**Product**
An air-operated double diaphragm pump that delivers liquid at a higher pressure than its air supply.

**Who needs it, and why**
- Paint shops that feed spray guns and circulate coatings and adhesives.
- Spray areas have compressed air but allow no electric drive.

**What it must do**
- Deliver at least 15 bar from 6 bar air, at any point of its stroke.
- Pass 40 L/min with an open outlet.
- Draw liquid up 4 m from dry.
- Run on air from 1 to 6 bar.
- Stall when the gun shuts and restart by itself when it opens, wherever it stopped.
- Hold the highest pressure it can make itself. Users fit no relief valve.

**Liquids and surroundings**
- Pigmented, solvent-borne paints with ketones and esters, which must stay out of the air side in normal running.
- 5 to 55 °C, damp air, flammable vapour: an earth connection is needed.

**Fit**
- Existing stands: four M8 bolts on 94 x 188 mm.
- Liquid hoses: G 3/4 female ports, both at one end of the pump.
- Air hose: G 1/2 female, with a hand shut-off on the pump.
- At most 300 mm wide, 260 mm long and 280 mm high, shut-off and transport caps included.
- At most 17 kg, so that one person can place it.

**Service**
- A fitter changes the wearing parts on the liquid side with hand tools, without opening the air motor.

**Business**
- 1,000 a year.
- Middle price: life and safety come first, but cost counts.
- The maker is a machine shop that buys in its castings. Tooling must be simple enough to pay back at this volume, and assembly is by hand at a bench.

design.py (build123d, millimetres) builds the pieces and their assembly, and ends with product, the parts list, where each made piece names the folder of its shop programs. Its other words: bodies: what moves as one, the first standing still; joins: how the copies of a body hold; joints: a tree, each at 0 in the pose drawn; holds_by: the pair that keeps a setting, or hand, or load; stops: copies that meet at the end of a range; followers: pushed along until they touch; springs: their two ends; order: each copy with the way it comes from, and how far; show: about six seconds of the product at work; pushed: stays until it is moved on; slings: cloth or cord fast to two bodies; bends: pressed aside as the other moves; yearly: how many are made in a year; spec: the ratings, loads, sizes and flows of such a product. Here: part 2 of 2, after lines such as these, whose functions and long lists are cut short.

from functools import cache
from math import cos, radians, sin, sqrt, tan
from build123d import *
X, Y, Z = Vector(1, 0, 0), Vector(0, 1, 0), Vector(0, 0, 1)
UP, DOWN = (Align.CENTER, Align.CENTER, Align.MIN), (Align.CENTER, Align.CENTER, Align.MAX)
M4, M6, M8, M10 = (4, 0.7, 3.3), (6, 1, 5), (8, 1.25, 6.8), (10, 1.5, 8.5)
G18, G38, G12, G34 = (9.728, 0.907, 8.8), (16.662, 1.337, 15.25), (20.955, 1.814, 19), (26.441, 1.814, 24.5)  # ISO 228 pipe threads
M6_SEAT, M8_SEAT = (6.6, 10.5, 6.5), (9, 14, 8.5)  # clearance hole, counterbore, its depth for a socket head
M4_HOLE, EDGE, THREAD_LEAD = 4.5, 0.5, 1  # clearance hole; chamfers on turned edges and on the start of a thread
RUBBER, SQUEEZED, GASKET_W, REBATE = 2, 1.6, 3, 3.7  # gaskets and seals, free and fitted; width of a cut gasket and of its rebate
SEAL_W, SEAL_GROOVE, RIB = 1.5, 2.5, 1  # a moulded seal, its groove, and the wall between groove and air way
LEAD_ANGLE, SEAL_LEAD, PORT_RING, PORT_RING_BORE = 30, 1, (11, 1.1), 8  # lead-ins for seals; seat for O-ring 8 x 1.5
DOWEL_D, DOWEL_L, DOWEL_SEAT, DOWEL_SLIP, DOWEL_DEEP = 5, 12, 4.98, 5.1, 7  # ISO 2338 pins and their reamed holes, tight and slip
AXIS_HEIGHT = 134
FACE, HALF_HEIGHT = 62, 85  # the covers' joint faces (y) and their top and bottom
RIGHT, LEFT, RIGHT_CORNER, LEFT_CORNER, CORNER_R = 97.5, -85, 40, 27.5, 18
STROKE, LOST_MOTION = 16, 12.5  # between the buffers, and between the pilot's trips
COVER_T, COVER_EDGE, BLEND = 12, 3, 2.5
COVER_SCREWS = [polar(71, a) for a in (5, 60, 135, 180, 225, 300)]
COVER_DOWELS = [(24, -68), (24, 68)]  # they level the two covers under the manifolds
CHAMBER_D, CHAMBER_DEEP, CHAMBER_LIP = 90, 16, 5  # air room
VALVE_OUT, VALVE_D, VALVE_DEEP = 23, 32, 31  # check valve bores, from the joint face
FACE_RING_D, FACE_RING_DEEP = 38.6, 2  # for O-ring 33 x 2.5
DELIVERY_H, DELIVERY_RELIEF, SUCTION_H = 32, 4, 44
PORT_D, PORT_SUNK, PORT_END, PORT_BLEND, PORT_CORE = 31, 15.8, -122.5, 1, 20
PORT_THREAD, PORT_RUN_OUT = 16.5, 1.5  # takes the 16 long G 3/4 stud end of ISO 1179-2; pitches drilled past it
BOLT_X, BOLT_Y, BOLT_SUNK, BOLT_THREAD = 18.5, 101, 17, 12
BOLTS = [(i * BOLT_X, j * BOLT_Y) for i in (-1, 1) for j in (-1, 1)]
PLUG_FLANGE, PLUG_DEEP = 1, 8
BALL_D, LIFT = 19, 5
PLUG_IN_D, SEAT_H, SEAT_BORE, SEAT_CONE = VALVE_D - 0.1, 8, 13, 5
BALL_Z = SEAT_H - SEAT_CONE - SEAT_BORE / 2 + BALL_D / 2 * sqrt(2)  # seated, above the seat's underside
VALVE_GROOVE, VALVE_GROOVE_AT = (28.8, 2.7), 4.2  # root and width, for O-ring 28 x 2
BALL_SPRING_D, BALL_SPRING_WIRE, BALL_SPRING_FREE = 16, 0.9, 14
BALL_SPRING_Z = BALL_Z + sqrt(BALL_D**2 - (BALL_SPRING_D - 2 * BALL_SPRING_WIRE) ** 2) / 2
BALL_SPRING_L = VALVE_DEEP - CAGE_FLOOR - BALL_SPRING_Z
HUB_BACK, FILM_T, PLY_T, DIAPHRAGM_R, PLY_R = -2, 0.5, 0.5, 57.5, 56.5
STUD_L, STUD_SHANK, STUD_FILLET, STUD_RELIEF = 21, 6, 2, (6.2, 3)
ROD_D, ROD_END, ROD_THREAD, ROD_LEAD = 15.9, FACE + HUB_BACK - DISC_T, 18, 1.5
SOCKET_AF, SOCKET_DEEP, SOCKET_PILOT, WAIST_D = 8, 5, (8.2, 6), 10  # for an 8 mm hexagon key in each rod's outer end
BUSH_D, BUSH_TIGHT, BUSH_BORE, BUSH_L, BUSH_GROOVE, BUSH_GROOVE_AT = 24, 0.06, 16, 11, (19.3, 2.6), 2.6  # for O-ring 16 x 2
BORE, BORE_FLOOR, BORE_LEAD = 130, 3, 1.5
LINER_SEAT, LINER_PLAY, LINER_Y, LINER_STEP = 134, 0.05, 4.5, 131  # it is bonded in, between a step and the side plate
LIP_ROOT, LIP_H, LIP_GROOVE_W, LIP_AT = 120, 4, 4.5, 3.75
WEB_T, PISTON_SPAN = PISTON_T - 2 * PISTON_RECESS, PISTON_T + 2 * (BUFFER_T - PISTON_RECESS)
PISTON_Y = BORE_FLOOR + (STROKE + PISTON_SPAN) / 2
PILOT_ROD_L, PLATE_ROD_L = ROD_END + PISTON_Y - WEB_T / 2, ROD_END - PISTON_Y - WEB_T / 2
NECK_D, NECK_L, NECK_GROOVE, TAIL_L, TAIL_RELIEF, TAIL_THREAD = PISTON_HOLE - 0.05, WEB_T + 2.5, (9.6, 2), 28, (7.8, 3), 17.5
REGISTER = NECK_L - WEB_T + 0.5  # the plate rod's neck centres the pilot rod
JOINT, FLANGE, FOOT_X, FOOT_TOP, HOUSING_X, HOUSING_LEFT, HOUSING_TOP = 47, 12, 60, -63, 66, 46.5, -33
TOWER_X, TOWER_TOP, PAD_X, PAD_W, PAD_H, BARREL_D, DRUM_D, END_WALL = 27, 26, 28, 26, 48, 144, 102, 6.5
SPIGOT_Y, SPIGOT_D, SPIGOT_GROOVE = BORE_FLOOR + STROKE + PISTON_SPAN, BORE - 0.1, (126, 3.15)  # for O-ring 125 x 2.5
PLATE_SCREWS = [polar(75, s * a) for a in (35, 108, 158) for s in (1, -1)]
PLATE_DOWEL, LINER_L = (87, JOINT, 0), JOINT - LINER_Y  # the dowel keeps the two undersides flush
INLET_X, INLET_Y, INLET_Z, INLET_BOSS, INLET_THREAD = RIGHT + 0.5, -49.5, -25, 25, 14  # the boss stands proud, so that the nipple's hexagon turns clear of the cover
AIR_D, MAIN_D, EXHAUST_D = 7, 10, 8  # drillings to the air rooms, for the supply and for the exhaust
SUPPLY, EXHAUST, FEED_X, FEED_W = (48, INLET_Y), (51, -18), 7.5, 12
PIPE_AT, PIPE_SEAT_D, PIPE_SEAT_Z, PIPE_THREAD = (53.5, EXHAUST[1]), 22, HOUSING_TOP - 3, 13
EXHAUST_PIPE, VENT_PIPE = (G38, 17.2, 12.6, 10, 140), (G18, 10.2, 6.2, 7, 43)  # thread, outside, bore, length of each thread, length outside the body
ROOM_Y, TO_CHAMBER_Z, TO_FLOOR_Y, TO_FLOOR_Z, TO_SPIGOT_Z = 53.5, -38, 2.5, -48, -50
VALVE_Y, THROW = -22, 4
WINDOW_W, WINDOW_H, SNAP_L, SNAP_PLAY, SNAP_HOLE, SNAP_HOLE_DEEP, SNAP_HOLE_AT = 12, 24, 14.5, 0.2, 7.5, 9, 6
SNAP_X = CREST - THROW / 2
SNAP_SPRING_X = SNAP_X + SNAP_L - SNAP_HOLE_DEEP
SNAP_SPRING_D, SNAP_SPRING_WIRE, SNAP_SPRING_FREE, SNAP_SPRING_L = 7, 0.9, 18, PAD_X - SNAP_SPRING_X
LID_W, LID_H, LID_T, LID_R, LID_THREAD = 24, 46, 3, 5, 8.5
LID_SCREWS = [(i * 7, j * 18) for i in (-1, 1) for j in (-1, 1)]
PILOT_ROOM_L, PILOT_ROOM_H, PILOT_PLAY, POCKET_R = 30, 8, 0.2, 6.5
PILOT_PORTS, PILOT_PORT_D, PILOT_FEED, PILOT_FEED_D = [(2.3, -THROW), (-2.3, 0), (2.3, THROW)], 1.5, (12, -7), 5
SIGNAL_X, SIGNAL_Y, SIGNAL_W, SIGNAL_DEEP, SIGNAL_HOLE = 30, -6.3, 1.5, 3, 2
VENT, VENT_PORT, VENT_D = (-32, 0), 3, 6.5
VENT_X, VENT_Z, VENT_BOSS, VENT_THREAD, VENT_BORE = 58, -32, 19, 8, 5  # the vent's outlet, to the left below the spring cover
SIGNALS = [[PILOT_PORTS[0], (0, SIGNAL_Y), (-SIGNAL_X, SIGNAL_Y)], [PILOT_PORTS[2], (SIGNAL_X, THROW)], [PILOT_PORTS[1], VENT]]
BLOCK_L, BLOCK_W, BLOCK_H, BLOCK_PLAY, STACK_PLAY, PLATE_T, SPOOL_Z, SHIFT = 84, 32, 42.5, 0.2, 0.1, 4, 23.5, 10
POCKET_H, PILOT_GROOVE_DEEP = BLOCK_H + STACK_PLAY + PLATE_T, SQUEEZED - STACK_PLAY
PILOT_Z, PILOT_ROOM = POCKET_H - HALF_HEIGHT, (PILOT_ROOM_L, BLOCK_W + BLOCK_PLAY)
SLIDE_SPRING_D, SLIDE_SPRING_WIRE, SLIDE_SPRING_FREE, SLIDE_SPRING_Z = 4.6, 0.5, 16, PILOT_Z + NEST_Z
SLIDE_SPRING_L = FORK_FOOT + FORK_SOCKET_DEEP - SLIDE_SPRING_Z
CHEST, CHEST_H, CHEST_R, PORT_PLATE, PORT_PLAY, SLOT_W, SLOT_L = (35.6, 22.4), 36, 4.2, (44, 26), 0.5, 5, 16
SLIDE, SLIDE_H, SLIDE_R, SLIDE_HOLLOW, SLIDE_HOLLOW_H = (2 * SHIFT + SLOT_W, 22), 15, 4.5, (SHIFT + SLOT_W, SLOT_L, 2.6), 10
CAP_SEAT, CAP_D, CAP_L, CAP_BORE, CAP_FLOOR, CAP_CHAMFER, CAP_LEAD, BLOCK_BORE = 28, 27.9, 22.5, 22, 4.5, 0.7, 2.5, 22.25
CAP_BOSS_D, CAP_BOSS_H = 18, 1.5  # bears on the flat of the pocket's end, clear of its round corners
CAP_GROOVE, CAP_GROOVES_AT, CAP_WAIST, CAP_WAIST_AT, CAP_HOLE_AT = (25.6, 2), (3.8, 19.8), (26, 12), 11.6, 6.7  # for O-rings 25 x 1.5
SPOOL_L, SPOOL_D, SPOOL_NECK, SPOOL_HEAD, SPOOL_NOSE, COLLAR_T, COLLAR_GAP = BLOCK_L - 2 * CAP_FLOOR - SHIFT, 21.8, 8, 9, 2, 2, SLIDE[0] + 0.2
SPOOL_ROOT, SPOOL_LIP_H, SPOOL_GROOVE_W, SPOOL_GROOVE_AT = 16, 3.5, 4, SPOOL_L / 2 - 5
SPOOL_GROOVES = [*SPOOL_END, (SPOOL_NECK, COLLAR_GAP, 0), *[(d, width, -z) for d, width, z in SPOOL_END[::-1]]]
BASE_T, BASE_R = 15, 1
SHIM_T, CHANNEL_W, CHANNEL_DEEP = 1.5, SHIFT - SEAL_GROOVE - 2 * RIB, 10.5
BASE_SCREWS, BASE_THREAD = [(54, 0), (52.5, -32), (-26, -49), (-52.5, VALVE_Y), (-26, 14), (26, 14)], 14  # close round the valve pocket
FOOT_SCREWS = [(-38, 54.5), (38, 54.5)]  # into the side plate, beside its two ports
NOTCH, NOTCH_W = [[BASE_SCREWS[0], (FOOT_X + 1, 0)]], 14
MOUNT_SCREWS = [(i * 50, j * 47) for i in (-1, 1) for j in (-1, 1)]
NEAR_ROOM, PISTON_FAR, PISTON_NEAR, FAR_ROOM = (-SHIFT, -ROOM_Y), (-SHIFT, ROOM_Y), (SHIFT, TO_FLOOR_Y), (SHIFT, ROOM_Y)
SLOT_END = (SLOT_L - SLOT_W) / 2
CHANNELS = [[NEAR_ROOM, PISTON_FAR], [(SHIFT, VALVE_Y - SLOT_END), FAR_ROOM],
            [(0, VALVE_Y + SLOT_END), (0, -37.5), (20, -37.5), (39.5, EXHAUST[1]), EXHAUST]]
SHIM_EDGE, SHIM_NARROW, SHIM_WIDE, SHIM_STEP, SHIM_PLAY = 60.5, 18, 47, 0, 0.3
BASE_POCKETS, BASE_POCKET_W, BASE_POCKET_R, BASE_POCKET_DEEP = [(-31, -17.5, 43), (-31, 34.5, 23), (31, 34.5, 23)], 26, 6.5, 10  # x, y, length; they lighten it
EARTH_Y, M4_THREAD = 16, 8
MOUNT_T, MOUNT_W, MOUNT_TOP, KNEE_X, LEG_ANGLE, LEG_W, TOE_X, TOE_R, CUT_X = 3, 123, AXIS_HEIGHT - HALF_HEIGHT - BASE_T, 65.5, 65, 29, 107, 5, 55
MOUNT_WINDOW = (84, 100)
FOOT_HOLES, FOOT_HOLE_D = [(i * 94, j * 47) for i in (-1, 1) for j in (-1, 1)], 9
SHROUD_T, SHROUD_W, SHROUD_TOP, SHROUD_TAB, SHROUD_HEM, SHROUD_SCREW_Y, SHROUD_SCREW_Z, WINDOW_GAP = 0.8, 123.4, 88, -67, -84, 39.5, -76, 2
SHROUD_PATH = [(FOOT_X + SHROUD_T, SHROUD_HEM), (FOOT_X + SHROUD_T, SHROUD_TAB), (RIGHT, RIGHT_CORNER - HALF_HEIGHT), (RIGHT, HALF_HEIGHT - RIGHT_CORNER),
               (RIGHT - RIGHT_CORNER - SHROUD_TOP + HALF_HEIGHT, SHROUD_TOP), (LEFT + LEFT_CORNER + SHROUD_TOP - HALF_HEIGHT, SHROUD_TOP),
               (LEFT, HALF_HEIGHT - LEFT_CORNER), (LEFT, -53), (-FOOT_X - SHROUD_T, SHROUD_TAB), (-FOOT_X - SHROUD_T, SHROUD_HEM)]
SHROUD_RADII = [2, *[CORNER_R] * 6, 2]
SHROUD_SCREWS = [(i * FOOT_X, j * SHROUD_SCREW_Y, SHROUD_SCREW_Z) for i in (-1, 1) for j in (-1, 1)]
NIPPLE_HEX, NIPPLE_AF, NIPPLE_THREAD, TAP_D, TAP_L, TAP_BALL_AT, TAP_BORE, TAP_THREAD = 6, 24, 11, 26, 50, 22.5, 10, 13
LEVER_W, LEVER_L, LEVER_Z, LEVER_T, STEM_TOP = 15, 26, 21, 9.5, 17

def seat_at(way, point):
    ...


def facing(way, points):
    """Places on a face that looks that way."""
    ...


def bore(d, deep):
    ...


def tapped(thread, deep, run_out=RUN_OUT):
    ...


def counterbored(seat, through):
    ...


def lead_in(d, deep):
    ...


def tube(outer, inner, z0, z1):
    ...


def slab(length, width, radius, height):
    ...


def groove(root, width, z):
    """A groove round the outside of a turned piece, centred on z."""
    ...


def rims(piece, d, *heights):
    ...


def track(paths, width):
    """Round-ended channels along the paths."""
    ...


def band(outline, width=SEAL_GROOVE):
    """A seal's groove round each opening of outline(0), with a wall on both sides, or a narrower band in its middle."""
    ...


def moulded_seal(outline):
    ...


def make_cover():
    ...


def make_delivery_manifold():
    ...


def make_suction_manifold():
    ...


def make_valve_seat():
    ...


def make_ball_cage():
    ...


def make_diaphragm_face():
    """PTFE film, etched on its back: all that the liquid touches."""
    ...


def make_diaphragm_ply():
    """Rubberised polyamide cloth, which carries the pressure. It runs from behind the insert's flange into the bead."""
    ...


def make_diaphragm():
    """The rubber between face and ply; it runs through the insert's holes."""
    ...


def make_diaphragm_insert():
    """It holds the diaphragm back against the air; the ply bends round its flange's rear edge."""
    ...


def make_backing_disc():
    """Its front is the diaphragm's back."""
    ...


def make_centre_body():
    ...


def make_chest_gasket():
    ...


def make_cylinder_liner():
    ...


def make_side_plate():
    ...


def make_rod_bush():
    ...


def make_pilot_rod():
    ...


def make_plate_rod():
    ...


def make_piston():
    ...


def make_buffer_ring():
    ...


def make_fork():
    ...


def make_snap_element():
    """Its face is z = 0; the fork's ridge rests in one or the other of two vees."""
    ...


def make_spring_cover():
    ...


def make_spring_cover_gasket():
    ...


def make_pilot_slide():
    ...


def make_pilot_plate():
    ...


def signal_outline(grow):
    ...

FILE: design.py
def make_pilot_gasket():
    return moulded_seal(signal_outline)

# ---------------------------------------------------------------- main valve and air channels

def make_valve_block():
    with BuildPart() as block:
        add(slab(BLOCK_L, BLOCK_W, POCKET_R, BLOCK_H))
        add(slab(*CHEST, CHEST_R, CHEST_H), mode=Mode.SUBTRACT)
        add(slab(PORT_PLATE[0] + PORT_PLAY, PORT_PLATE[1] + PORT_PLAY, CHEST_R, PLATE_T), mode=Mode.SUBTRACT)
        for s in (1, -1):
            with facing(s * X, [(s * BLOCK_L / 2, 0, SPOOL_Z)]):
                bore(CAP_SEAT, CAP_L)
                lead_in(CAP_SEAT, CAP_LEAD)
                bore(BLOCK_BORE, BLOCK_L / 2)
        with facing(-Y, [(FEED_X, -BLOCK_W / 2, SPOOL_Z)]):
            bore(MAIN_D, BLOCK_W / 2)
        for outline, deep in ((band(signal_outline), PILOT_GROOVE_DEEP), (signal_outline(0), SIGNAL_DEEP)):
            with BuildSketch(Plane.XY.offset(BLOCK_H)):
                add(outline)
            extrude(amount=-deep, mode=Mode.SUBTRACT)
        for points, d in (([path[-1] for path in SIGNALS[:2]], SIGNAL_HOLE), ([PILOT_FEED], PILOT_FEED_D)):
            with facing(Z, [(*p, BLOCK_H) for p in points]):
                bore(d, BLOCK_H - SPOOL_Z)
    return block.part


def make_end_cap():
    with BuildPart() as cap:
        Cylinder(CAP_BOSS_D / 2, CAP_BOSS_H, align=UP)
        with Locations((0, 0, CAP_L)):
            Cylinder(CAP_D / 2, CAP_L - CAP_BOSS_H, align=DOWN)
            bore(CAP_BORE, CAP_L - CAP_FLOOR)
        chamfer(rims(cap, CAP_BORE, CAP_L) + rims(cap, CAP_D, CAP_BOSS_H, CAP_L), CAP_CHAMFER)
        for z in CAP_GROOVES_AT:
            groove(*CAP_GROOVE, z)
        groove(*CAP_WAIST, CAP_WAIST_AT)
        with facing(X, [(CAP_D / 2, 0, CAP_HOLE_AT)]):
            bore(SIGNAL_HOLE, CAP_D / 2)
    return cap.part


def make_spool():
    with BuildPart() as spool:
        Cylinder(SPOOL_D / 2, SPOOL_L)
        for sizes in SPOOL_GROOVES:
            groove(*sizes)
        chamfer(rims(spool, SPOOL_D, SPOOL_L / 2, -SPOOL_L / 2), SPOOL_NOSE)
    return spool.part


def make_main_slide():
    with BuildPart() as slide:
        add(slab(*SLIDE, SLIDE_R, SLIDE_H))
        add(slab(*SLIDE_HOLLOW, SLIDE_HOLLOW_H), mode=Mode.SUBTRACT)
    return slide.part


def port_slots(grow=0, y=0):
    return track([[(x, y - SLOT_END), (x, y + SLOT_END)] for x in (-SHIFT, 0, SHIFT)], SLOT_W + 2 * grow)


def make_port_plate():
    with BuildPart() as plate:
        with BuildSketch():
            RectangleRounded(*PORT_PLATE, CHEST_R)
            add(port_slots(), mode=Mode.SUBTRACT)
        extrude(amount=PLATE_T)
        extrude(band(port_slots), amount=SQUEEZED, dir=Z, mode=Mode.SUBTRACT)
    return plate.part


def make_port_gasket():
    return moulded_seal(port_slots)


def channel_outline(grow):
    with BuildSketch() as outline:
        add(track(CHANNELS, CHANNEL_W + 2 * grow))
        with Locations(EXHAUST):
            Circle(EXHAUST_D / 2 + grow)
    return outline.sketch


def shim_outline(play=0):
    with BuildSketch() as outline:
        RectangleRounded(2 * (SHIM_NARROW + play), 2 * (SHIM_EDGE + play), 5)
        with Locations((0, (SHIM_STEP - SHIM_EDGE) / 2)):
            RectangleRounded(2 * (SHIM_WIDE + play), SHIM_STEP + SHIM_EDGE + 2 * play, 5)
        for (x, y), d in ((SUPPLY, FEED_W), (EXHAUST, EXHAUST_D)):  # ears under the seals
            SlotCenterPoint((x - 10, y), (x, y), d + 2 * (RIB + SEAL_GROOVE + play))
    return outline.sketch


def make_intermediate_plate():
    with BuildPart() as plate:
        with BuildSketch():
            add(shim_outline())
            add(port_slots(y=VALVE_Y), mode=Mode.SUBTRACT)
            for points, d in (([NEAR_ROOM, PISTON_FAR, PISTON_NEAR, FAR_ROOM], AIR_D), ([EXHAUST], EXHAUST_D), ([BASE_SCREWS[2]], M6_SEAT[0])):
                with Locations(*points):
                    Circle(d / 2, mode=Mode.SUBTRACT)
        extrude(amount=SHIM_T)
    return plate.part

def make_channel_gasket():
    return moulded_seal(channel_outline)

def make_base_plate():
    """Its top is z = 0."""
    with BuildPart() as base:
        with Locations((0, 0, -BASE_T)):
            add(slab(2 * FOOT_X, 2 * FACE, BASE_R, BASE_T))
        for outline, deep in ((shim_outline(SHIM_PLAY), SHIM_T), (band(channel_outline), SHIM_T + SQUEEZED), (channel_outline(0), CHANNEL_DEEP)):
            extrude(outline, amount=deep, dir=-Z, mode=Mode.SUBTRACT)
        with facing(-Z, [(x, y, -BASE_T) for x, y in BASE_SCREWS + FOOT_SCREWS]):
            counterbored(M6_SEAT, BASE_T)
        with BuildSketch(Plane.XY.offset(-BASE_T)):  # the first screw's seat opens to the side
            add(track(NOTCH, NOTCH_W))
        extrude(amount=M6_SEAT[2], mode=Mode.SUBTRACT)
        for x, y, long in BASE_POCKETS:
            with Locations((x, y, -BASE_T)):
                add(slab(BASE_POCKET_W, long, BASE_POCKET_R, BASE_POCKET_DEEP), mode=Mode.SUBTRACT)
        with Locations(*MOUNT_SCREWS):
            bore(M6[0], BASE_T)
        with facing(-X, [(-FOOT_X, EARTH_Y, -BASE_T / 2)]):
            tapped(M4, M4_THREAD)
    return base.part


# ---------------------------------------------------------------- sheet pieces

def mount_path():
    """The upper face, in x and z."""
    half = [(TOE_X, MOUNT_T), (KNEE_X + (MOUNT_TOP - MOUNT_T) / tan(radians(LEG_ANGLE)), MOUNT_T), (KNEE_X, MOUNT_TOP)]
    return half + [(-x, z) for x, z in half[::-1]]


MOUNT_RADII = [MOUNT_T, 2 * MOUNT_T, 2 * MOUNT_T, MOUNT_T]


def bent(path, radii, thickness, width):
    with BuildPart() as sheet:
        with BuildSketch(Plane.XZ):
            with BuildLine():
                FilletPolyline(*path, radius=radii)
                offset(amount=thickness, side=Side.LEFT)
            make_face()
        extrude(amount=width / 2, both=True)
    return sheet.part


def make_mounting_plate():
    with BuildPart() as plate:
        add(bent(mount_path(), MOUNT_RADII, MOUNT_T, MOUNT_W))
        with BuildSketch() as plan:
            Rectangle(2 * TOE_X, MOUNT_W)
            with Locations((TOE_X, 0), (-TOE_X, 0)):
                RectangleRounded(2 * (TOE_X - CUT_X), MOUNT_W - 2 * LEG_W, MOUNT_T, mode=Mode.SUBTRACT)
            fillet([v for v in plan.vertices() if abs(v.X) > TOE_X - 1], TOE_R)
            RectangleRounded(*MOUNT_WINDOW, TOE_R, mode=Mode.SUBTRACT)
            for points, d in ((FOOT_HOLES, FOOT_HOLE_D), (MOUNT_SCREWS, M6_SEAT[0])):
                with Locations(*points):
                    Circle(d / 2, mode=Mode.SUBTRACT)
        extrude(amount=MOUNT_TOP, mode=Mode.INTERSECT)
    return plate.part


SHROUD_WINDOW = (INLET_Y + INLET_BOSS / 2 + WINDOW_GAP, INLET_Z - 14.5, INLET_Z + 16)  # its far edge, bottom and top


def make_shroud():
    with BuildPart() as shroud:
        add(bent(SHROUD_PATH, SHROUD_RADII, SHROUD_T, SHROUD_W))
        edge, low, high = SHROUD_WINDOW
        with BuildSketch(Plane.YZ), Locations((edge - INLET_BOSS, (low + high) / 2)):
            RectangleRounded(2 * INLET_BOSS, high - low, 2)
        extrude(amount=RIGHT, mode=Mode.SUBTRACT)
        with facing(X, SHROUD_SCREWS):
            Cylinder(M4_HOLE / 2, 4 * SHROUD_T, mode=Mode.SUBTRACT)
        with Locations((*PIPE_AT, SHROUD_TOP)):
            Cylinder(EXHAUST_PIPE[1] / 2 + WINDOW_GAP, RIGHT_CORNER, mode=Mode.SUBTRACT)
        with facing(-X, [(LEFT, VALVE_Y, VENT_Z)]):
            Cylinder(VENT_PIPE[1] / 2 + WINDOW_GAP, 4 * SHROUD_T, mode=Mode.SUBTRACT)
    return shroud.part


# ---------------------------------------------------------------- springs and bought parts

def coil(d, wire, length):
    return tube(d, d - 2 * wire, 0, length)


def make_ball_spring():
    return coil(BALL_SPRING_D, BALL_SPRING_WIRE, BALL_SPRING_L)


def make_snap_spring():
    return coil(SNAP_SPRING_D, SNAP_SPRING_WIRE, SNAP_SPRING_L)


def make_slide_spring():
    return coil(SLIDE_SPRING_D, SLIDE_SPRING_WIRE, SLIDE_SPRING_L)


def o_ring(inner, cord):
    return Torus((inner + cord) / 2, cord / 2)


def screw(d, length, head, high, key, edge):
    with BuildPart() as piece:
        Cylinder(head / 2, high, align=UP)
        fillet(rims(piece, head, high), edge)
        Cylinder(d / 2, length, align=DOWN)
        chamfer(rims(piece, d, -length), 0.6)
        with BuildSketch(Plane.XY.offset(high)):
            RegularPolygon(key / 2, 6, major_radius=False)
        extrude(amount=-0.55 * high, mode=Mode.SUBTRACT)
    return piece.part


def make_dowel():
    with BuildPart() as pin:
        Cylinder(DOWEL_D / 2, DOWEL_L, align=UP)
        chamfer(pin.edges().filter_by(GeomType.CIRCLE), EDGE)
    return pin.part


def lip_seal(outer, root, high):
    """A U-cup round z = 0, its lips toward +z."""
    r, w, h = root / 2, (outer - root) / 2, high / 2
    with BuildPart() as seal:
        with BuildSketch(Plane.XZ):
            Polygon((r, -h), (r + 0.85 * w, -h), (r + 1.06 * w, 0.7 * h), (r + 0.8 * w, h), (r + w / 2, 0), (r + 0.2 * w, h), (r - 0.06 * w, 0.7 * h), align=None)
        revolve(axis=Axis.Z)
    return seal.part


def make_port_cap(flange=PORT_D, hole=G34[0]):
    with BuildPart() as cap:
        Cylinder(flange / 2, PLUG_FLANGE, align=UP)
        fillet(rims(cap, flange, PLUG_FLANGE), 0.6)
        Cylinder(hole / 2 - 0.1, PLUG_DEEP, align=DOWN)
        with Locations((0, 0, PLUG_FLANGE)):
            bore(hole - 3, PLUG_DEEP)
    return cap.part


def pipe(size, d, hole, stub, out):
    """Threaded at both ends; it leaves the body at z = 0."""
    with BuildPart() as piece:
        add(tube(size[0], hole, -stub, out))
        add(tube(d, hole, 0, out - stub))
    return piece.part


def make_nipple():
    with BuildPart() as nipple:
        with BuildSketch():
            RegularPolygon(NIPPLE_AF / 2, 6, major_radius=False)
        extrude(amount=NIPPLE_HEX)
        with Locations((0, 0, NIPPLE_HEX / 2)):
            Sphere(NIPPLE_AF / 2 + 1.6, mode=Mode.INTERSECT)
            Cylinder(G12[0] / 2, NIPPLE_HEX + 2 * NIPPLE_THREAD)
            Hole(6.5)
    return nipple.part


def make_air_valve():
    """The pipe runs along x, with the ball's centre at the origin."""
    inner, outer = -TAP_BALL_AT, TAP_L - TAP_BALL_AT
    with BuildPart() as valve:
        for x, way, long in ((inner, -X, 14.5), (outer, X, 17)):
            with facing(way, [(x, 0, 0)]):
                Cylinder(TAP_D / 2, long, align=DOWN)
        chamfer(valve.edges().filter_by(GeomType.CIRCLE), 0.7)
        with BuildSketch(Plane.YZ):
            RegularPolygon(11, 6, major_radius=False, rotation=90)
        extrude(amount=12, both=True)
        Cylinder(LEVER_W / 2, STEM_TOP, align=UP)
        for x, way in ((inner, -X), (outer, X)):
            with facing(way, [(x, 0, 0)]):  # G 1/2
                bore(G12[0], TAP_THREAD)
                bore(TAP_BORE, TAP_L)
        Sphere(8.05, mode=Mode.SUBTRACT)
        with Locations((0, 0, STEM_TOP)):
            bore(6.1, STEM_TOP)
    return valve.part


def make_air_lever():
    with BuildPart() as lever:
        with BuildSketch(Plane.XY.offset(LEVER_Z)):
            with BuildLine():
                back = ThreePointArc((-6, LEVER_W / 2), (-9, 0), (-6, -LEVER_W / 2))
                Polyline(back @ 1, (LEVER_L, -LEVER_W / 2), (LEVER_L, LEVER_W / 2), back @ 0)
            make_face()
        extrude(amount=LEVER_T)
        fillet(lever.edges(), 0.8)
        with BuildSketch(Plane.XY.offset(STEM_TOP + 0.2)):
            Circle(LEVER_W / 2 - 0.1)
        extrude(amount=LEVER_Z - STEM_TOP + 1)
        Cylinder(3, LEVER_Z, align=UP)
        Sphere(8)
        with facing(X, [(0, 0, 0)]):
            Hole(TAP_BORE / 2)
    return lever.part


if __name__ == "__main__":
    O = Pos(0, 0, AXIS_HEIGHT)
    ENDS = [O * Pos(0, s * FACE, 0) * Rot(-s * 90, 0, 0) for s in (-1, 1)]  # near, far
    CHECKS = [O * Pos(0, s * (FACE + VALVE_OUT), z) for s in (-1, 1) for z in (-HALF_HEIGHT, HALF_HEIGHT - VALVE_DEEP)]  # near inlet, near outlet, far inlet, far outlet
    TOP, BOTTOM = O * Pos(0, 0, HALF_HEIGHT), O * Pos(0, 0, -HALF_HEIGHT) * Rot(0, 180, 0)
    UNDER = O * Pos(0, 0, -HALF_HEIGHT)
    BLOCK = UNDER * Pos(0, VALVE_Y, 0)
    FORK = O * Pos(0, VALVE_Y + THROW / 2, 0)
    SIDES = [O * Pos(0, VALVE_Y, 0) * Rot(0, s * 90, 0) for s in (1, -1)]
    CAPS = [BLOCK * Pos(s * BLOCK_L / 2, 0, SPOOL_Z) * Rot(0, -s * 90, 0) for s in (1, -1)]
    SPOOL = BLOCK * Pos(SHIFT / 2, 0, SPOOL_Z) * Rot(0, 90, 0)
    PISTON = O * Pos(0, PISTON_Y, 0) * Rot(-90, 0, 0)
    FLIP = [Rot(0, 0, 0), Rot(180, 0, 0)]
    BUSHES = [O * seat_at(way, (0, y, 0)) for way, y in ((Y, CHAMBER_DEEP - FACE), (-Y, BORE_FLOOR), (-Y, FACE - CHAMBER_DEEP))]
    AIR = O * Pos(INLET_X + NIPPLE_HEX + TAP_BALL_AT, INLET_Y, INLET_Z)
    PIPES = [O * Pos(*PIPE_AT, PIPE_SEAT_Z), O * seat_at(-X, (-VENT_X, VALVE_Y, VENT_Z))]  # exhaust, vent
    TABS = [O * seat_at(X * p[0], p) * Pos(0, 0, SHROUD_T) for p in SHROUD_SCREWS]
    EARTH = UNDER * seat_at(-X, (-FOOT_X, EARTH_Y, -BASE_T / 2))
    DOWELS = [O * seat_at(Y, PLATE_DOWEL), *[e * Pos(*p) for e in ENDS for p in COVER_DOWELS]]
    LAP = (SQUEEZED - RUBBER) / 2

    def copies(piece, places):
        return [place * piece for place in places]

    assembly = Compound(children=[
        O * make_centre_body(),  # Centre body
        O * seat_at(Y, (0, LINER_Y, 0)) * make_cylinder_liner(),  # Cylinder liner
        O * make_side_plate(),  # Side plate
        *copies(make_dowel(), [d * Pos(0, 0, -DOWEL_L / 2) for d in DOWELS]),  # Dowel
        *copies(make_cover(), ENDS),  # Cover
        TOP * make_delivery_manifold(),  # Delivery manifold
        BOTTOM * make_suction_manifold(),  # Suction manifold
        O * make_shroud(),  # Shroud
        UNDER * make_base_plate(),  # Base plate
        make_mounting_plate(),  # Mounting plate
        *copies(make_valve_seat(), CHECKS),  # Valve seat
        *copies(Sphere(BALL_D / 2), [c * Pos(0, 0, BALL_Z) for c in CHECKS]),  # Ball
        *copies(make_ball_spring(), [c * Pos(0, 0, BALL_SPRING_Z) for c in CHECKS]),  # Ball spring
        *copies(make_ball_cage(), [c * Pos(0, 0, SEAT_H) for c in CHECKS]),  # Ball cage
        *copies(o_ring(28, 2), [c * Pos(0, 0, z) for c in CHECKS for z in (VALVE_GROOVE_AT, VALVE_DEEP - VALVE_GROOVE_AT)]),  # Valve O-ring
        *copies(o_ring(33, 2.5), [c * Pos(0, 0, k % 2 * (VALVE_DEEP - FACE_RING_DEEP) + FACE_RING_DEEP / 2) for k, c in enumerate(CHECKS)]),  # Manifold O-ring
        *copies(make_diaphragm(), ENDS),  # Diaphragm
        *copies(make_diaphragm_face(), ENDS),  # Diaphragm face
        *copies(make_diaphragm_ply(), ENDS),  # Diaphragm ply
        *copies(make_diaphragm_insert(), [e * Pos(0, 0, HUB_BACK) for e in ENDS]),  # Diaphragm insert
        *copies(make_backing_disc(), ENDS),  # Backing disc
        O * Pos(0, -ROD_END, 0) * Rot(-90, 0, 0) * make_pilot_rod(),  # Pilot rod
        O * Pos(0, ROD_END, 0) * Rot(90, 0, 0) * make_plate_rod(),  # Plate rod
        PISTON * make_piston(),  # Piston
        *copies(lip_seal(BORE, LIP_ROOT, LIP_H), [PISTON * f * Pos(0, 0, LIP_AT) for f in FLIP]),  # Piston seal
        *copies(make_buffer_ring(), [PISTON * f * Pos(0, 0, WEB_T / 2) for f in FLIP]),  # Buffer ring
        PISTON * o_ring(9.5, 1.5),  # Piston O-ring
        *copies(make_rod_bush(), BUSHES),  # Rod bush
        *copies(o_ring(16, 2), [b * Pos(0, 0, BUSH_GROOVE_AT) for b in BUSHES]),  # Rod O-ring
        O * seat_at(Y, (0, (JOINT + SPIGOT_Y) / 2, 0)) * o_ring(125, 2.5),  # Cylinder O-ring
        FORK * make_fork(),  # Fork
        FORK * Pos(0, 0, SLIDE_SPRING_Z) * make_slide_spring(),  # Slide spring
        FORK * Pos(0, 0, PILOT_Z) * make_pilot_slide(),  # Pilot slide
        *copies(make_snap_element(), [s * Pos(0, 0, SNAP_X) for s in SIDES]),  # Snap element
        *copies(make_snap_spring(), [s * Pos(i * SNAP_HOLE_AT, 0, SNAP_SPRING_X) for s in SIDES for i in (1, -1)]),  # Snap spring
        *copies(make_spring_cover_gasket(), [s * Pos(0, 0, PAD_X - SQUEEZED + LAP) * Rot(0, 0, 90) for s in SIDES]),  # Spring cover gasket
        *copies(make_spring_cover(), [s * Pos(0, 0, PAD_X) * Rot(0, 0, 90) for s in SIDES]),  # Spring cover
        BLOCK * Pos(0, 0, POCKET_H - PLATE_T) * make_pilot_plate(),  # Pilot plate
        *copies(o_ring(PORT_RING_BORE, 1.5), [BLOCK * Pos(*VENT, POCKET_H - PORT_RING[1] / 2), *[UNDER * Pos(*p, PORT_RING[1] / 2) for p in (NEAR_ROOM, FAR_ROOM, PISTON_FAR)]]),  # Port O-ring
        BLOCK * Pos(0, 0, BLOCK_H - PILOT_GROOVE_DEEP + LAP) * make_pilot_gasket(),  # Pilot gasket
        BLOCK * make_valve_block(),  # Valve block
        *copies(make_end_cap(), CAPS),  # End cap
        *copies(o_ring(25, 1.5), [c * Pos(0, 0, z) for c in CAPS for z in CAP_GROOVES_AT]),  # Cap O-ring
        SPOOL * make_spool(),  # Spool
        *copies(lip_seal(CAP_BORE, SPOOL_ROOT, SPOOL_LIP_H), [SPOOL * f * Pos(0, 0, -SPOOL_GROOVE_AT) for f in FLIP]),  # Spool seal
        BLOCK * Pos(SHIFT / 2, 0, PLATE_T) * make_main_slide(),  # Main slide
        BLOCK * make_port_plate(),  # Port plate
        BLOCK * Pos(0, 0, LAP) * make_port_gasket(),  # Port gasket
        UNDER * Pos(0, 0, LAP) * make_chest_gasket(),  # Chest gasket
        UNDER * Pos(0, 0, -SHIM_T) * make_intermediate_plate(),  # Intermediate plate
        UNDER * Pos(0, 0, -SHIM_T - SQUEEZED + LAP) * make_channel_gasket(),  # Channel gasket
        PIPES[0] * pipe(*EXHAUST_PIPE),  # Exhaust pipe
        PIPES[1] * pipe(*VENT_PIPE),  # Vent pipe
        PIPES[0] * Pos(0, 0, EXHAUST_PIPE[4]) * make_port_cap(G38[0], EXHAUST_PIPE[2]),  # Exhaust cap
        PIPES[1] * Pos(0, 0, VENT_PIPE[4]) * make_port_cap(G18[0], VENT_PIPE[2]),  # Vent cap

        O * Pos(INLET_X, INLET_Y, INLET_Z) * Rot(0, 90, 0) * make_nipple(),  # Nipple
        AIR * make_air_valve(),  # Air valve
        AIR * make_air_lever(),  # Air lever
        *copies(make_port_cap(), [m * seat_at(-Y, (0, PORT_END, h - PORT_SUNK)) for m, h in ((TOP, DELIVERY_H), (BOTTOM, SUCTION_H))]),  # Port cap
        *copies(screw(8, 16, 13, 8, 6, 0.8), [e * Pos(*p, COVER_T - M8_SEAT[2]) for e in ENDS for p in COVER_SCREWS]),  # Cover screw
        *copies(screw(8, 20, 13, 8, 6, 0.8), [O * seat_at(Y, (x, FACE - M8_SEAT[2], z)) for x, z in PLATE_SCREWS]),  # Plate screw

        *copies(screw(6, 25, 10, 6, 5, 0.6), [TOP * Pos(*p, DELIVERY_H - BOLT_SUNK) for p in BOLTS]),  # Delivery screw
        *copies(screw(6, 35, 10, 6, 5, 0.6), [BOTTOM * Pos(*p, SUCTION_H - BOLT_SUNK) for p in BOLTS]),  # Suction screw
        *copies(screw(6, 20, 10, 6, 5, 0.6), [UNDER * seat_at(-Z, (*p, M6_SEAT[2] - BASE_T)) for p in BASE_SCREWS + FOOT_SCREWS]),  # Base screw
        *copies(screw(6, 12, 10, 6, 5, 0.6), [seat_at(-Z, (*p, MOUNT_TOP - MOUNT_T)) for p in MOUNT_SCREWS]),  # Mounting screw
        *copies(screw(4, 10, 7.6, 2.2, 2.5, 1.9), [s * Pos(z, y, PAD_X + LID_T) for s in SIDES for y, z in LID_SCREWS]),  # Spring cover screw
        *copies(screw(4, 8, 7.6, 2.2, 2.5, 1.9), [t * Pos(0, 0, 0.8) for t in TABS]),  # Shroud screw
        EARTH * Pos(0, 0, 1.6) * screw(4, 8, 7.6, 2.2, 2.5, 1.9),  # Earth screw
        *copies(tube(9, 4.3, 0, 0.8), [*TABS, EARTH, EARTH * Pos(0, 0, 0.8)]),  # Washer
    ])


def made(name, material, finish, **more):
    return {name: {"folder": name.lower().replace(" ", "_"), "material": material, "finish": finish, **more}}


def thread(size, male, start, end):
    return {"male": male, "d": size[0], "pitch": size[1], "from": start, "to": end}


def named(piece, *numbers):
    return [f"{piece}-{n}" for n in numbers]


def put(piece, numbers, way, travel):
    return {"put": named(piece, *numbers), "from": way, "travel": travel}


def fitted(group, way, travel, *steps):
    """A group is built aside and then put in."""
    return [{"group": group, "steps": list(steps)}, {"put": ["@" + group], "from": way, "travel": travel}]


def first(piece, number=1):
    return {"put": named(piece, number)}


def bush_steps(n, way):
    return fitted(f"bush {n}", way, 70, first("Rod bush", n), put("Rod O-ring", [n], way, 15))


def check_steps(n):
    """An outlet valve is loaded from above, seat first; an inlet valve from below, cage first."""
    way = -Z if n % 2 else Z
    seat = fitted(f"seat {n}", way, 45, first("Valve seat", n), put("Valve O-ring", [2 * n - 1], -Z, 10))
    cage = fitted(f"cage {n}", way, 45, first("Ball cage", n), put("Valve O-ring", [2 * n], Z, 10))
    ball, spring = put("Ball", [n], way, 45), put("Ball spring", [n], way, 45)
    return [*([*cage, spring, ball, *seat] if n % 2 else [*seat, ball, spring, *cage]), put("Manifold O-ring", [n], way, 10)]


def side_steps(n, way):
    return [put("Snap element", [n], way, 90), put("Snap spring", [2 * n - 1, 2 * n], way, 85), put("Spring cover gasket", [n], way, 75),
            put("Spring cover", [n], way, 75), put("Spring cover screw", range(4 * n - 3, 4 * n + 1), way, 80)]


def end_steps(n, way):
    layers = [first("Diaphragm ply", n), *[put(piece, [n], way, 30) for piece in ("Diaphragm insert", "Diaphragm", "Diaphragm face")]]  # laid up in the mould, and cured as one
    return [put("Dowel", [2 * n, 2 * n + 1], way, 10), put("Backing disc", [n], way, 20), *fitted(f"diaphragm {n}", way, 30, *layers),
            put("Cover", [n], way, 30), put("Cover screw", range(6 * n - 5, 6 * n + 1), way, 30)]


def slide(name, at, axis, low, high, **more):
    return {"name": name, "type": "slide", "on": "frame", "moves": name, "at": at, "axis": axis, "range": [low, high], **more}


def stroke(way):
    """The rod goes to +y (1) or -y (-1); at its end the pilot trips and the spool shifts."""
    lifted = ("near inlet", "far outlet") if way > 0 else ("far inlet", "near outlet")
    return [{"move": {name: LIFT * (name in lifted) for name in BALLS}, "seconds": 0.1},
            {"move": {"rod": way * (STROKE / 2 - THROW)}, "seconds": 0.5, "steady": True}, {"move": {"rod": way * STROKE / 2}, "seconds": 0.5, "steady": True},
            {"move": {"spool": -SHIFT * (way < 0)}, "seconds": 0.1}]


STAINLESS, ALUMINIUM, ACETAL, SPRING_WIRE = "stainless steel 316", "aluminium 6061-T6", "acetal (POM)", "stainless steel 304"
A4 = {"material": STAINLESS, "finish": "stainless steel"}
NBR = {"material": "rubber NBR", "finish": "black rubber"}
FEPM = {"material": "rubber FEPM", "finish": "black rubber"}  # the ETP type, which bears the ketones and esters of paints
AIR_VALVE = "mini ball valve G1/2, female to female, lever, 15 bar"
BALLS = {name: Vector(0, s * (FACE + VALVE_OUT), AXIS_HEIGHT + z) for name, s, z in (
    ("near inlet", -1, -HALF_HEIGHT), ("near outlet", -1, HALF_HEIGHT - VALVE_DEEP), ("far inlet", 1, -HALF_HEIGHT), ("far outlet", 1, HALF_HEIGHT - VALVE_DEEP))}
PILOT, AIR_BALL = Vector(0, VALVE_Y, AXIS_HEIGHT), Vector(INLET_X + NIPPLE_HEX + TAP_BALL_AT, INLET_Y, AXIS_HEIGHT + INLET_Z)
OUTLET, INLET = (Vector(0, PORT_END, AXIS_HEIGHT + s * (HALF_HEIGHT + h - PORT_SUNK)) for s, h in ((1, DELIVERY_H), (-1, SUCTION_H)))

product = {
    "name": "Air-operated double diaphragm pump 3.5:1",
    "yearly": 1000,
    "pieces": {
        **made("Centre body", "aluminium A356", "aluminium"),
        **made("Cylinder liner", ALUMINIUM, "dark grey aluminium"),
        **made("Side plate", ALUMINIUM, "aluminium"),
        **made("Cover", STAINLESS, "stainless steel"),
        **made("Delivery manifold", STAINLESS, "#737a8c stainless steel"),
        **made("Suction manifold", STAINLESS, "stainless steel"),
        **made("Shroud", "stainless steel 304", "stainless steel"),
        **made("Base plate", ALUMINIUM, "aluminium"),
        **made("Mounting plate", "stainless steel 304", "stainless steel"),
        **made("Valve seat", STAINLESS, "stainless steel"),
        **made("Ball cage", STAINLESS, "stainless steel"),
        **made("Ball spring", SPRING_WIRE, "stainless steel"),
        **made("Diaphragm", **NBR),
        **made("Diaphragm face", "PTFE", "#3a6f9c plastic", flexible=True, set=True),
        **made("Diaphragm ply", "fabric", "black fabric"),
        **made("Diaphragm insert", "alloy steel 42CrMo4", "zinc steel", threads=[thread(M8, True, (0, 0, -STUD_SHANK - STUD_RELIEF[1]), (0, 0, -STUD_L))]),
        **made("Backing disc", "alloy steel 42CrMo4", "zinc steel"),
        **made("Pilot rod", "stainless steel 303", "stainless steel", threads=[
            thread(M8, False, (0, 0, SOCKET_PILOT[1]), (0, 0, ROD_THREAD)), thread(M10, False, (0, 0, PILOT_ROD_L - REGISTER), (0, 0, PILOT_ROD_L - TAIL_THREAD))]),
        **made("Plate rod", "stainless steel 303", "stainless steel", threads=[
            thread(M8, False, (0, 0, SOCKET_PILOT[1]), (0, 0, ROD_THREAD)), thread(M10, True, (0, 0, PLATE_ROD_L + TAIL_L), (0, 0, PLATE_ROD_L + NECK_L + TAIL_RELIEF[1]))]),
        **made("Piston", "aluminium 7075-T6", "aluminium"),
        **made("Buffer ring", "rubber NBR", "orange rubber"),
        **made("Rod bush", "phosphor bronze", "bronze"),
        **made("Fork", "PA6", "white plastic"),
        **made("Snap element", ACETAL, "white plastic"),
        **made("Snap spring", SPRING_WIRE, "stainless steel"),
        **made("Spring cover", "stainless steel 304", "stainless steel"),
        **made("Spring cover gasket", **NBR),
        **made("Slide spring", SPRING_WIRE, "stainless steel"),
        **made("Pilot slide", ACETAL, "white plastic"),
        **made("Pilot plate", "stainless steel 420", "steel"),
        **made("Pilot gasket", **NBR),
        **made("Valve block", ALUMINIUM, "aluminium"),
        **made("End cap", ALUMINIUM, "dark grey aluminium"),
        **made("Spool", ACETAL, "white plastic"),
        **made("Main slide", ACETAL, "white plastic"),
        **made("Port plate", "stainless steel 420", "steel"),
        **made("Intermediate plate", "stainless steel 304", "stainless steel"),
        **made("Port gasket", **NBR),
        **made("Chest gasket", **NBR),
        **made("Channel gasket", **NBR),
        "Ball": {"bought": "BALL 19", **A4},
        "Valve O-ring": {"bought": "ORING 28x2", **FEPM},
        "Manifold O-ring": {"bought": "ORING 33x2.5", **FEPM},
        "Rod O-ring": {"bought": "ORING 16x2", **NBR},
        "Piston O-ring": {"bought": "ORING 9.5x1.5", **NBR},
        "Cylinder O-ring": {"bought": "ORING 125x2.5", **NBR},
        "Cap O-ring": {"bought": "ORING 25x1.5", **NBR},
        "Port O-ring": {"bought": "ORING 8x1.5", **NBR},
        "Piston seal": {"bought": "pneumatic piston lip seal 130 x 120 x 4, NBR U-cup, 12 bar", **NBR, "grams": 7},
        "Spool seal": {"bought": "pneumatic piston lip seal 22 x 16 x 3.5, NBR U-cup, 12 bar", **NBR, "grams": 0.6},
        "Exhaust pipe": {"bought": "pipe nipple G3/8, 150 long, threads coated with sealant", **A4, "grams": 125,
                         "threads": [thread(G38, True, (0, 0, 0), (0, 0, -EXHAUST_PIPE[3]))]},  # the outer threads stay free for the hoses
        "Vent pipe": {"bought": "pipe nipple G1/8, 50 long, threads coated with sealant", **A4, "grams": 19,
                      "threads": [thread(G18, True, (0, 0, 0), (0, 0, -VENT_PIPE[3]))]},
        "Exhaust cap": {"bought": "protective push-in plug for G3/8 pipe, polyethylene", "material": "LDPE", "finish": "grey plastic", "grams": 0.5},
        "Vent cap": {"bought": "protective push-in plug for G1/8 pipe, polyethylene", "material": "LDPE", "finish": "grey plastic", "grams": 0.2},
        "Nipple": {"bought": "double nipple G1/2, chrome-plated brass, threads coated with sealant", "material": "brass", "finish": "chrome", "grams": 58, "threads": [
            thread(G12, True, (0, 0, 0), (0, 0, -NIPPLE_THREAD)), thread(G12, True, (0, 0, NIPPLE_HEX), (0, 0, NIPPLE_HEX + NIPPLE_THREAD))]},
        "Air valve": {"bought": AIR_VALVE, "material": "brass", "finish": "chrome", "grams": 110, "threads": [
            thread(G12, False, (x, 0, 0), (x + way * TAP_THREAD, 0, 0)) for x, way in ((-TAP_BALL_AT, 1), (TAP_L - TAP_BALL_AT, -1))]},
        "Air lever": {"bought": AIR_VALVE, "material": "PA6-GF30", "finish": "#b5260c plastic", "grams": 18},  # with the valve's brass ball and stem
        "Port cap": {"bought": "protective push-in plug for G3/4, polyethylene", "material": "LDPE", "finish": "grey plastic", "grams": 2},
        # all screws but the earth screw go in with medium threadlocker, which is no piece here
        "Cover screw": {"bought": "ISO4762 M8x16", **A4},
        "Plate screw": {"bought": "ISO4762 M8x20", **A4},
        "Delivery screw": {"bought": "ISO4762 M6x25", **A4},
        "Suction screw": {"bought": "ISO4762 M6x35", **A4},
        "Base screw": {"bought": "ISO4762 M6x20", **A4},
        "Mounting screw": {"bought": "ISO4762 M6x12", **A4},
        "Spring cover screw": {"bought": "ISO7380 M4x10", **A4},
        "Shroud screw": {"bought": "ISO7380 M4x8", **A4},
        "Earth screw": {"bought": "ISO7380 M4x8", **A4},
        "Dowel": {"bought": "ISO2338 5x12", **A4},
        "Washer": {"bought": "ISO7089 M4", **A4},
    },
    "bodies": {
        "frame": ["Centre body-1"],
        "rod": ["Pilot rod-1", "Plate rod-1", "Piston-1", "Piston O-ring-1",
                *[c for p in ("Piston seal", "Buffer ring", "Backing disc", "Diaphragm insert") for c in named(p, 1, 2)]],
        "fork": ["Fork-1", "Pilot slide-1", "Slide spring-1"],
        "right snap": ["Snap element-1"], "left snap": ["Snap element-2"],
        "spool": ["Spool-1", "Main slide-1", *named("Spool seal", 1, 2)],
        **{name: named("Ball", n) for n, name in enumerate(BALLS, 1)},
        "air lever": ["Air lever-1"], "outlet cap": ["Port cap-1"], "inlet cap": ["Port cap-2"],
        "exhaust cap": ["Exhaust cap-1"], "vent cap": ["Vent cap-1"],
    },
    "joins": [["Rod bush-1", "Centre body-1", "press"], ["Rod bush-2", "Centre body-1", "press"], ["Rod bush-3", "Side plate-1", "press"],
              *[[c, "Piston-1", "snap"] for c in named("Buffer ring", 1, 2)],
              ["Cylinder liner-1", "Centre body-1", "glue"],
              *[[c, "Centre body-1", "press"] for c in named("Dowel", 1, 2, 3)], *[[c, "Side plate-1", "press"] for c in named("Dowel", 4, 5)],
              *[[f"Diaphragm-{n}", f"Diaphragm {inlay}-{n}", "overmould"] for n in (1, 2) for inlay in ("insert", "ply", "face")]],
    "joints": [
        slide("rod", (0, 0, AXIS_HEIGHT), Y, -STROKE / 2, STROKE / 2, holds_by="load"),
        slide("fork", PILOT, Y, -THROW, 0),
        slide("right snap", PILOT + X * SNAP_X, X, 0, THROW / 2),
        slide("left snap", PILOT - X * SNAP_X, -X, 0, THROW / 2),
        slide("spool", PILOT + Z * (SPOOL_Z - HALF_HEIGHT), X, -SHIFT, 0, holds_by="load"),
        *[slide(name, at + Z * BALL_Z, Z, 0, LIFT, holds_by="load") for name, at in BALLS.items()],
        {"name": "air lever", "type": "hinge", "on": "frame", "moves": "air lever", "at": AIR_BALL, "axis": -Z, "range": [0, 90], "holds_by": ["Air lever-1", "Air valve-1"]},
        slide("outlet cap", OUTLET, -Y, 0, 40, loose=True),
        slide("inlet cap", INLET, -Y, 0, 40, loose=True),
        slide("exhaust cap", (*PIPE_AT, AXIS_HEIGHT + PIPE_SEAT_Z + EXHAUST_PIPE[4]), Z, 0, 40, loose=True),
        slide("vent cap", (-VENT_X - VENT_PIPE[4], VALVE_Y, AXIS_HEIGHT + VENT_Z), -X, 0, 40, loose=True),
    ],
    "stops": [
        {"joint": "rod", "at": -STROKE / 2, "between": ["Buffer ring-2", "Centre body-1"]},
        {"joint": "rod", "at": STROKE / 2, "between": ["Buffer ring-1", "Side plate-1"]},
        *[{"joint": "fork", "at": at, "between": ["Pilot slide-1", "Centre body-1"]} for at in (-THROW, 0)],
        {"joint": "spool", "at": 0, "between": ["Spool-1", "End cap-1"]},
        {"joint": "spool", "at": -SHIFT, "between": ["Spool-1", "End cap-2"]},
        *[{"joint": name, "at": at, "between": [f"Ball-{n}", f"{piece}-{n}"]}
          for n, name in enumerate(BALLS, 1) for at, piece in ((0, "Valve seat"), (LIFT, "Ball cage"))],
    ],
    "followers": [
        {"joint": "fork", "between": ["Fork-1", "Pilot rod-1"], "pushed": True},
        {"joint": "right snap", "between": ["Snap element-1", "Fork-1"], "toward": -1},
        {"joint": "left snap", "between": ["Snap element-2", "Fork-1"], "toward": -1},
    ],
    # a diaphragm is cloth under rubber, fast at its bead and at its insert; its fold rolls as the rod moves, and the film on it bends along
    "slings": [[c, "frame", "rod"] for layer in ("Diaphragm", "Diaphragm ply") for c in named(layer, 1, 2)],
    "bends": [[f"Diaphragm face-{n}", f"{piece}-{n}"] for n in (1, 2) for piece in ("Diaphragm insert", "Backing disc")],
    "springs": [
        *[{"copy": f"Ball spring-{n}", "from": [name, at + Z * BALL_SPRING_Z], "to": ["frame", at + Z * (BALL_SPRING_Z + BALL_SPRING_L)]}
          for n, (name, at) in enumerate(BALLS.items(), 1)],
        *[{"copy": f"Snap spring-{n}", "from": [body, PILOT + (s * SNAP_SPRING_X, 0, z * SNAP_HOLE_AT)], "to": ["frame", PILOT + (s * PAD_X, 0, z * SNAP_HOLE_AT)]}
          for n, (body, s, z) in enumerate((("right snap", 1, -1), ("right snap", 1, 1), ("left snap", -1, 1), ("left snap", -1, -1)), 1)],
    ],
    "order": [
        first("Centre body"), put("Cylinder liner", [1], Y, 50), put("Dowel", [1], Y, 10), *bush_steps(1, -Y), *bush_steps(2, Y),
        *fitted("piston", Y, 110, first("Plate rod"), put("Piston O-ring", [1], -Y, 25), put("Piston", [1], -Y, 35),
                put("Piston seal", [1], Y, 10), put("Piston seal", [2], -Y, 10), put("Buffer ring", [1], Y, 35), put("Buffer ring", [2], -Y, 20),
                put("Pilot rod", [1], -Y, 20)),
        *fitted("side", Y, 30, first("Side plate"), *bush_steps(3, Y), put("Cylinder O-ring", [1], -Y, 12)),
        put("Plate screw", range(1, 7), Y, 35),
        put("Fork", [1], -Z, 100), put("Slide spring", [1], -Z, 80), put("Pilot slide", [1], -Z, 70), *side_steps(1, X), *side_steps(2, -X),
        *fitted("pilot plate", -Z, 50, first("Pilot plate"), put("Port O-ring", [1], Z, 5)),
        *fitted("main valve", -Z, 50, first("Valve block"),
                *fitted("spool", X, 80, first("Spool"), put("Spool seal", [1], -X, 10), put("Spool seal", [2], X, 10)),
                *fitted("right cap", X, 25, first("End cap", 1), put("Cap O-ring", [1, 2], X, 25)),
                *fitted("left cap", -X, 25, first("End cap", 2), put("Cap O-ring", [3, 4], -X, 25)),
                put("Pilot gasket", [1], Z, 10), put("Main slide", [1], -Z, 25), put("Port plate", [1], -Z, 10)),
        put("Port gasket", [1], -Z, 10), put("Chest gasket", [1], -Z, 10), put("Port O-ring", [2, 3, 4], -Z, 10),
        *fitted("base", -Z, 20, first("Base plate"), put("Channel gasket", [1], Z, 10), put("Intermediate plate", [1], Z, 10)),
        put("Base screw", range(1, 9), -Z, 35), put("Shroud", [1], Y, 135),
        put("Washer", [1, 2, 5], -X, 10), put("Washer", [6], -X, 10), put("Washer", [3, 4], X, 10),
        put("Shroud screw", [1, 2], -X, 15), put("Shroud screw", [3, 4], X, 15), put("Earth screw", [1], -X, 15),
        put("Exhaust pipe", [1], Z, 140), put("Vent pipe", [1], -X, 45),
        put("Mounting plate", [1], -Z, 10), put("Mounting screw", range(1, 5), -Z, 20), put("Nipple", [1], X, 20),
        {"put": ["Air valve-1", "Air lever-1"], "from": X, "travel": 20},
        *end_steps(1, -Y), *end_steps(2, Y), *[step for n in range(1, 5) for step in check_steps(n)],
        put("Delivery manifold", [1], Z, 20), put("Delivery screw", range(1, 5), Z, 45),
        put("Suction manifold", [1], -Z, 30), put("Suction screw", range(1, 5), -Z, 55), put("Port cap", [1, 2], -Y, 20),
        put("Exhaust cap", [1], Z, 20), put("Vent cap", [1], -X, 20),
    ],
    "show": [{"move": {"air lever": 90}, "seconds": 0.5}, {"move": {"outlet cap": 40, "inlet cap": 40, "exhaust cap": 40, "vent cap": 40}, "seconds": 0.6}, {"move": {"air lever": 0}, "seconds": 0.6},
             *stroke(-1), *stroke(1), *stroke(-1), *stroke(1), {"move": {"air lever": 90, **dict.fromkeys(BALLS, 0)}, "seconds": 0.5}],
    "spec": {
        "size": [261, 232, 251], "grams": 15080,
        "mates": [["Delivery manifold-1", "G3/4"], ["Suction manifold-1", "G3/4"], ["Air valve-1", "G1/2"]],
        "loads": [*[{"in": c, "bar": 20} for c in ("Cover-1", "Cover-2", "Delivery manifold-1")], *[{"in": c, "bar": 6} for c in ("Centre body-1", "Side plate-1", "Base plate-1")]],
        "flows": [{"of": "paint", "bar": 20, "in": INLET + Y * PORT_THREAD, "out": OUTLET + Y * PORT_THREAD,
                   "open": dict.fromkeys(BALLS, LIFT), "shut": dict.fromkeys(BALLS, 0), "bore": 3},
                  {"of": "air", "bar": 6, "in": AIR_BALL + X * 20, "out": (0, CHAMBER_DEEP - FACE - 3, AXIS_HEIGHT - 30),
                   "open": {"air lever": 0}, "shut": {"air lever": 90}, "bore": 5},
                  *[{"of": "air", "bar": 6, "in": AIR_BALL + X * 20, "out": (0, y, AXIS_HEIGHT + TO_SPIGOT_Z), "open": {"spool": at}, "shut": {"spool": -SHIFT - at}, "bore": 5}
                    for y, at in ((SPIGOT_Y - 4, 0), (BORE_FLOOR + 4, -SHIFT))]],
    },
}
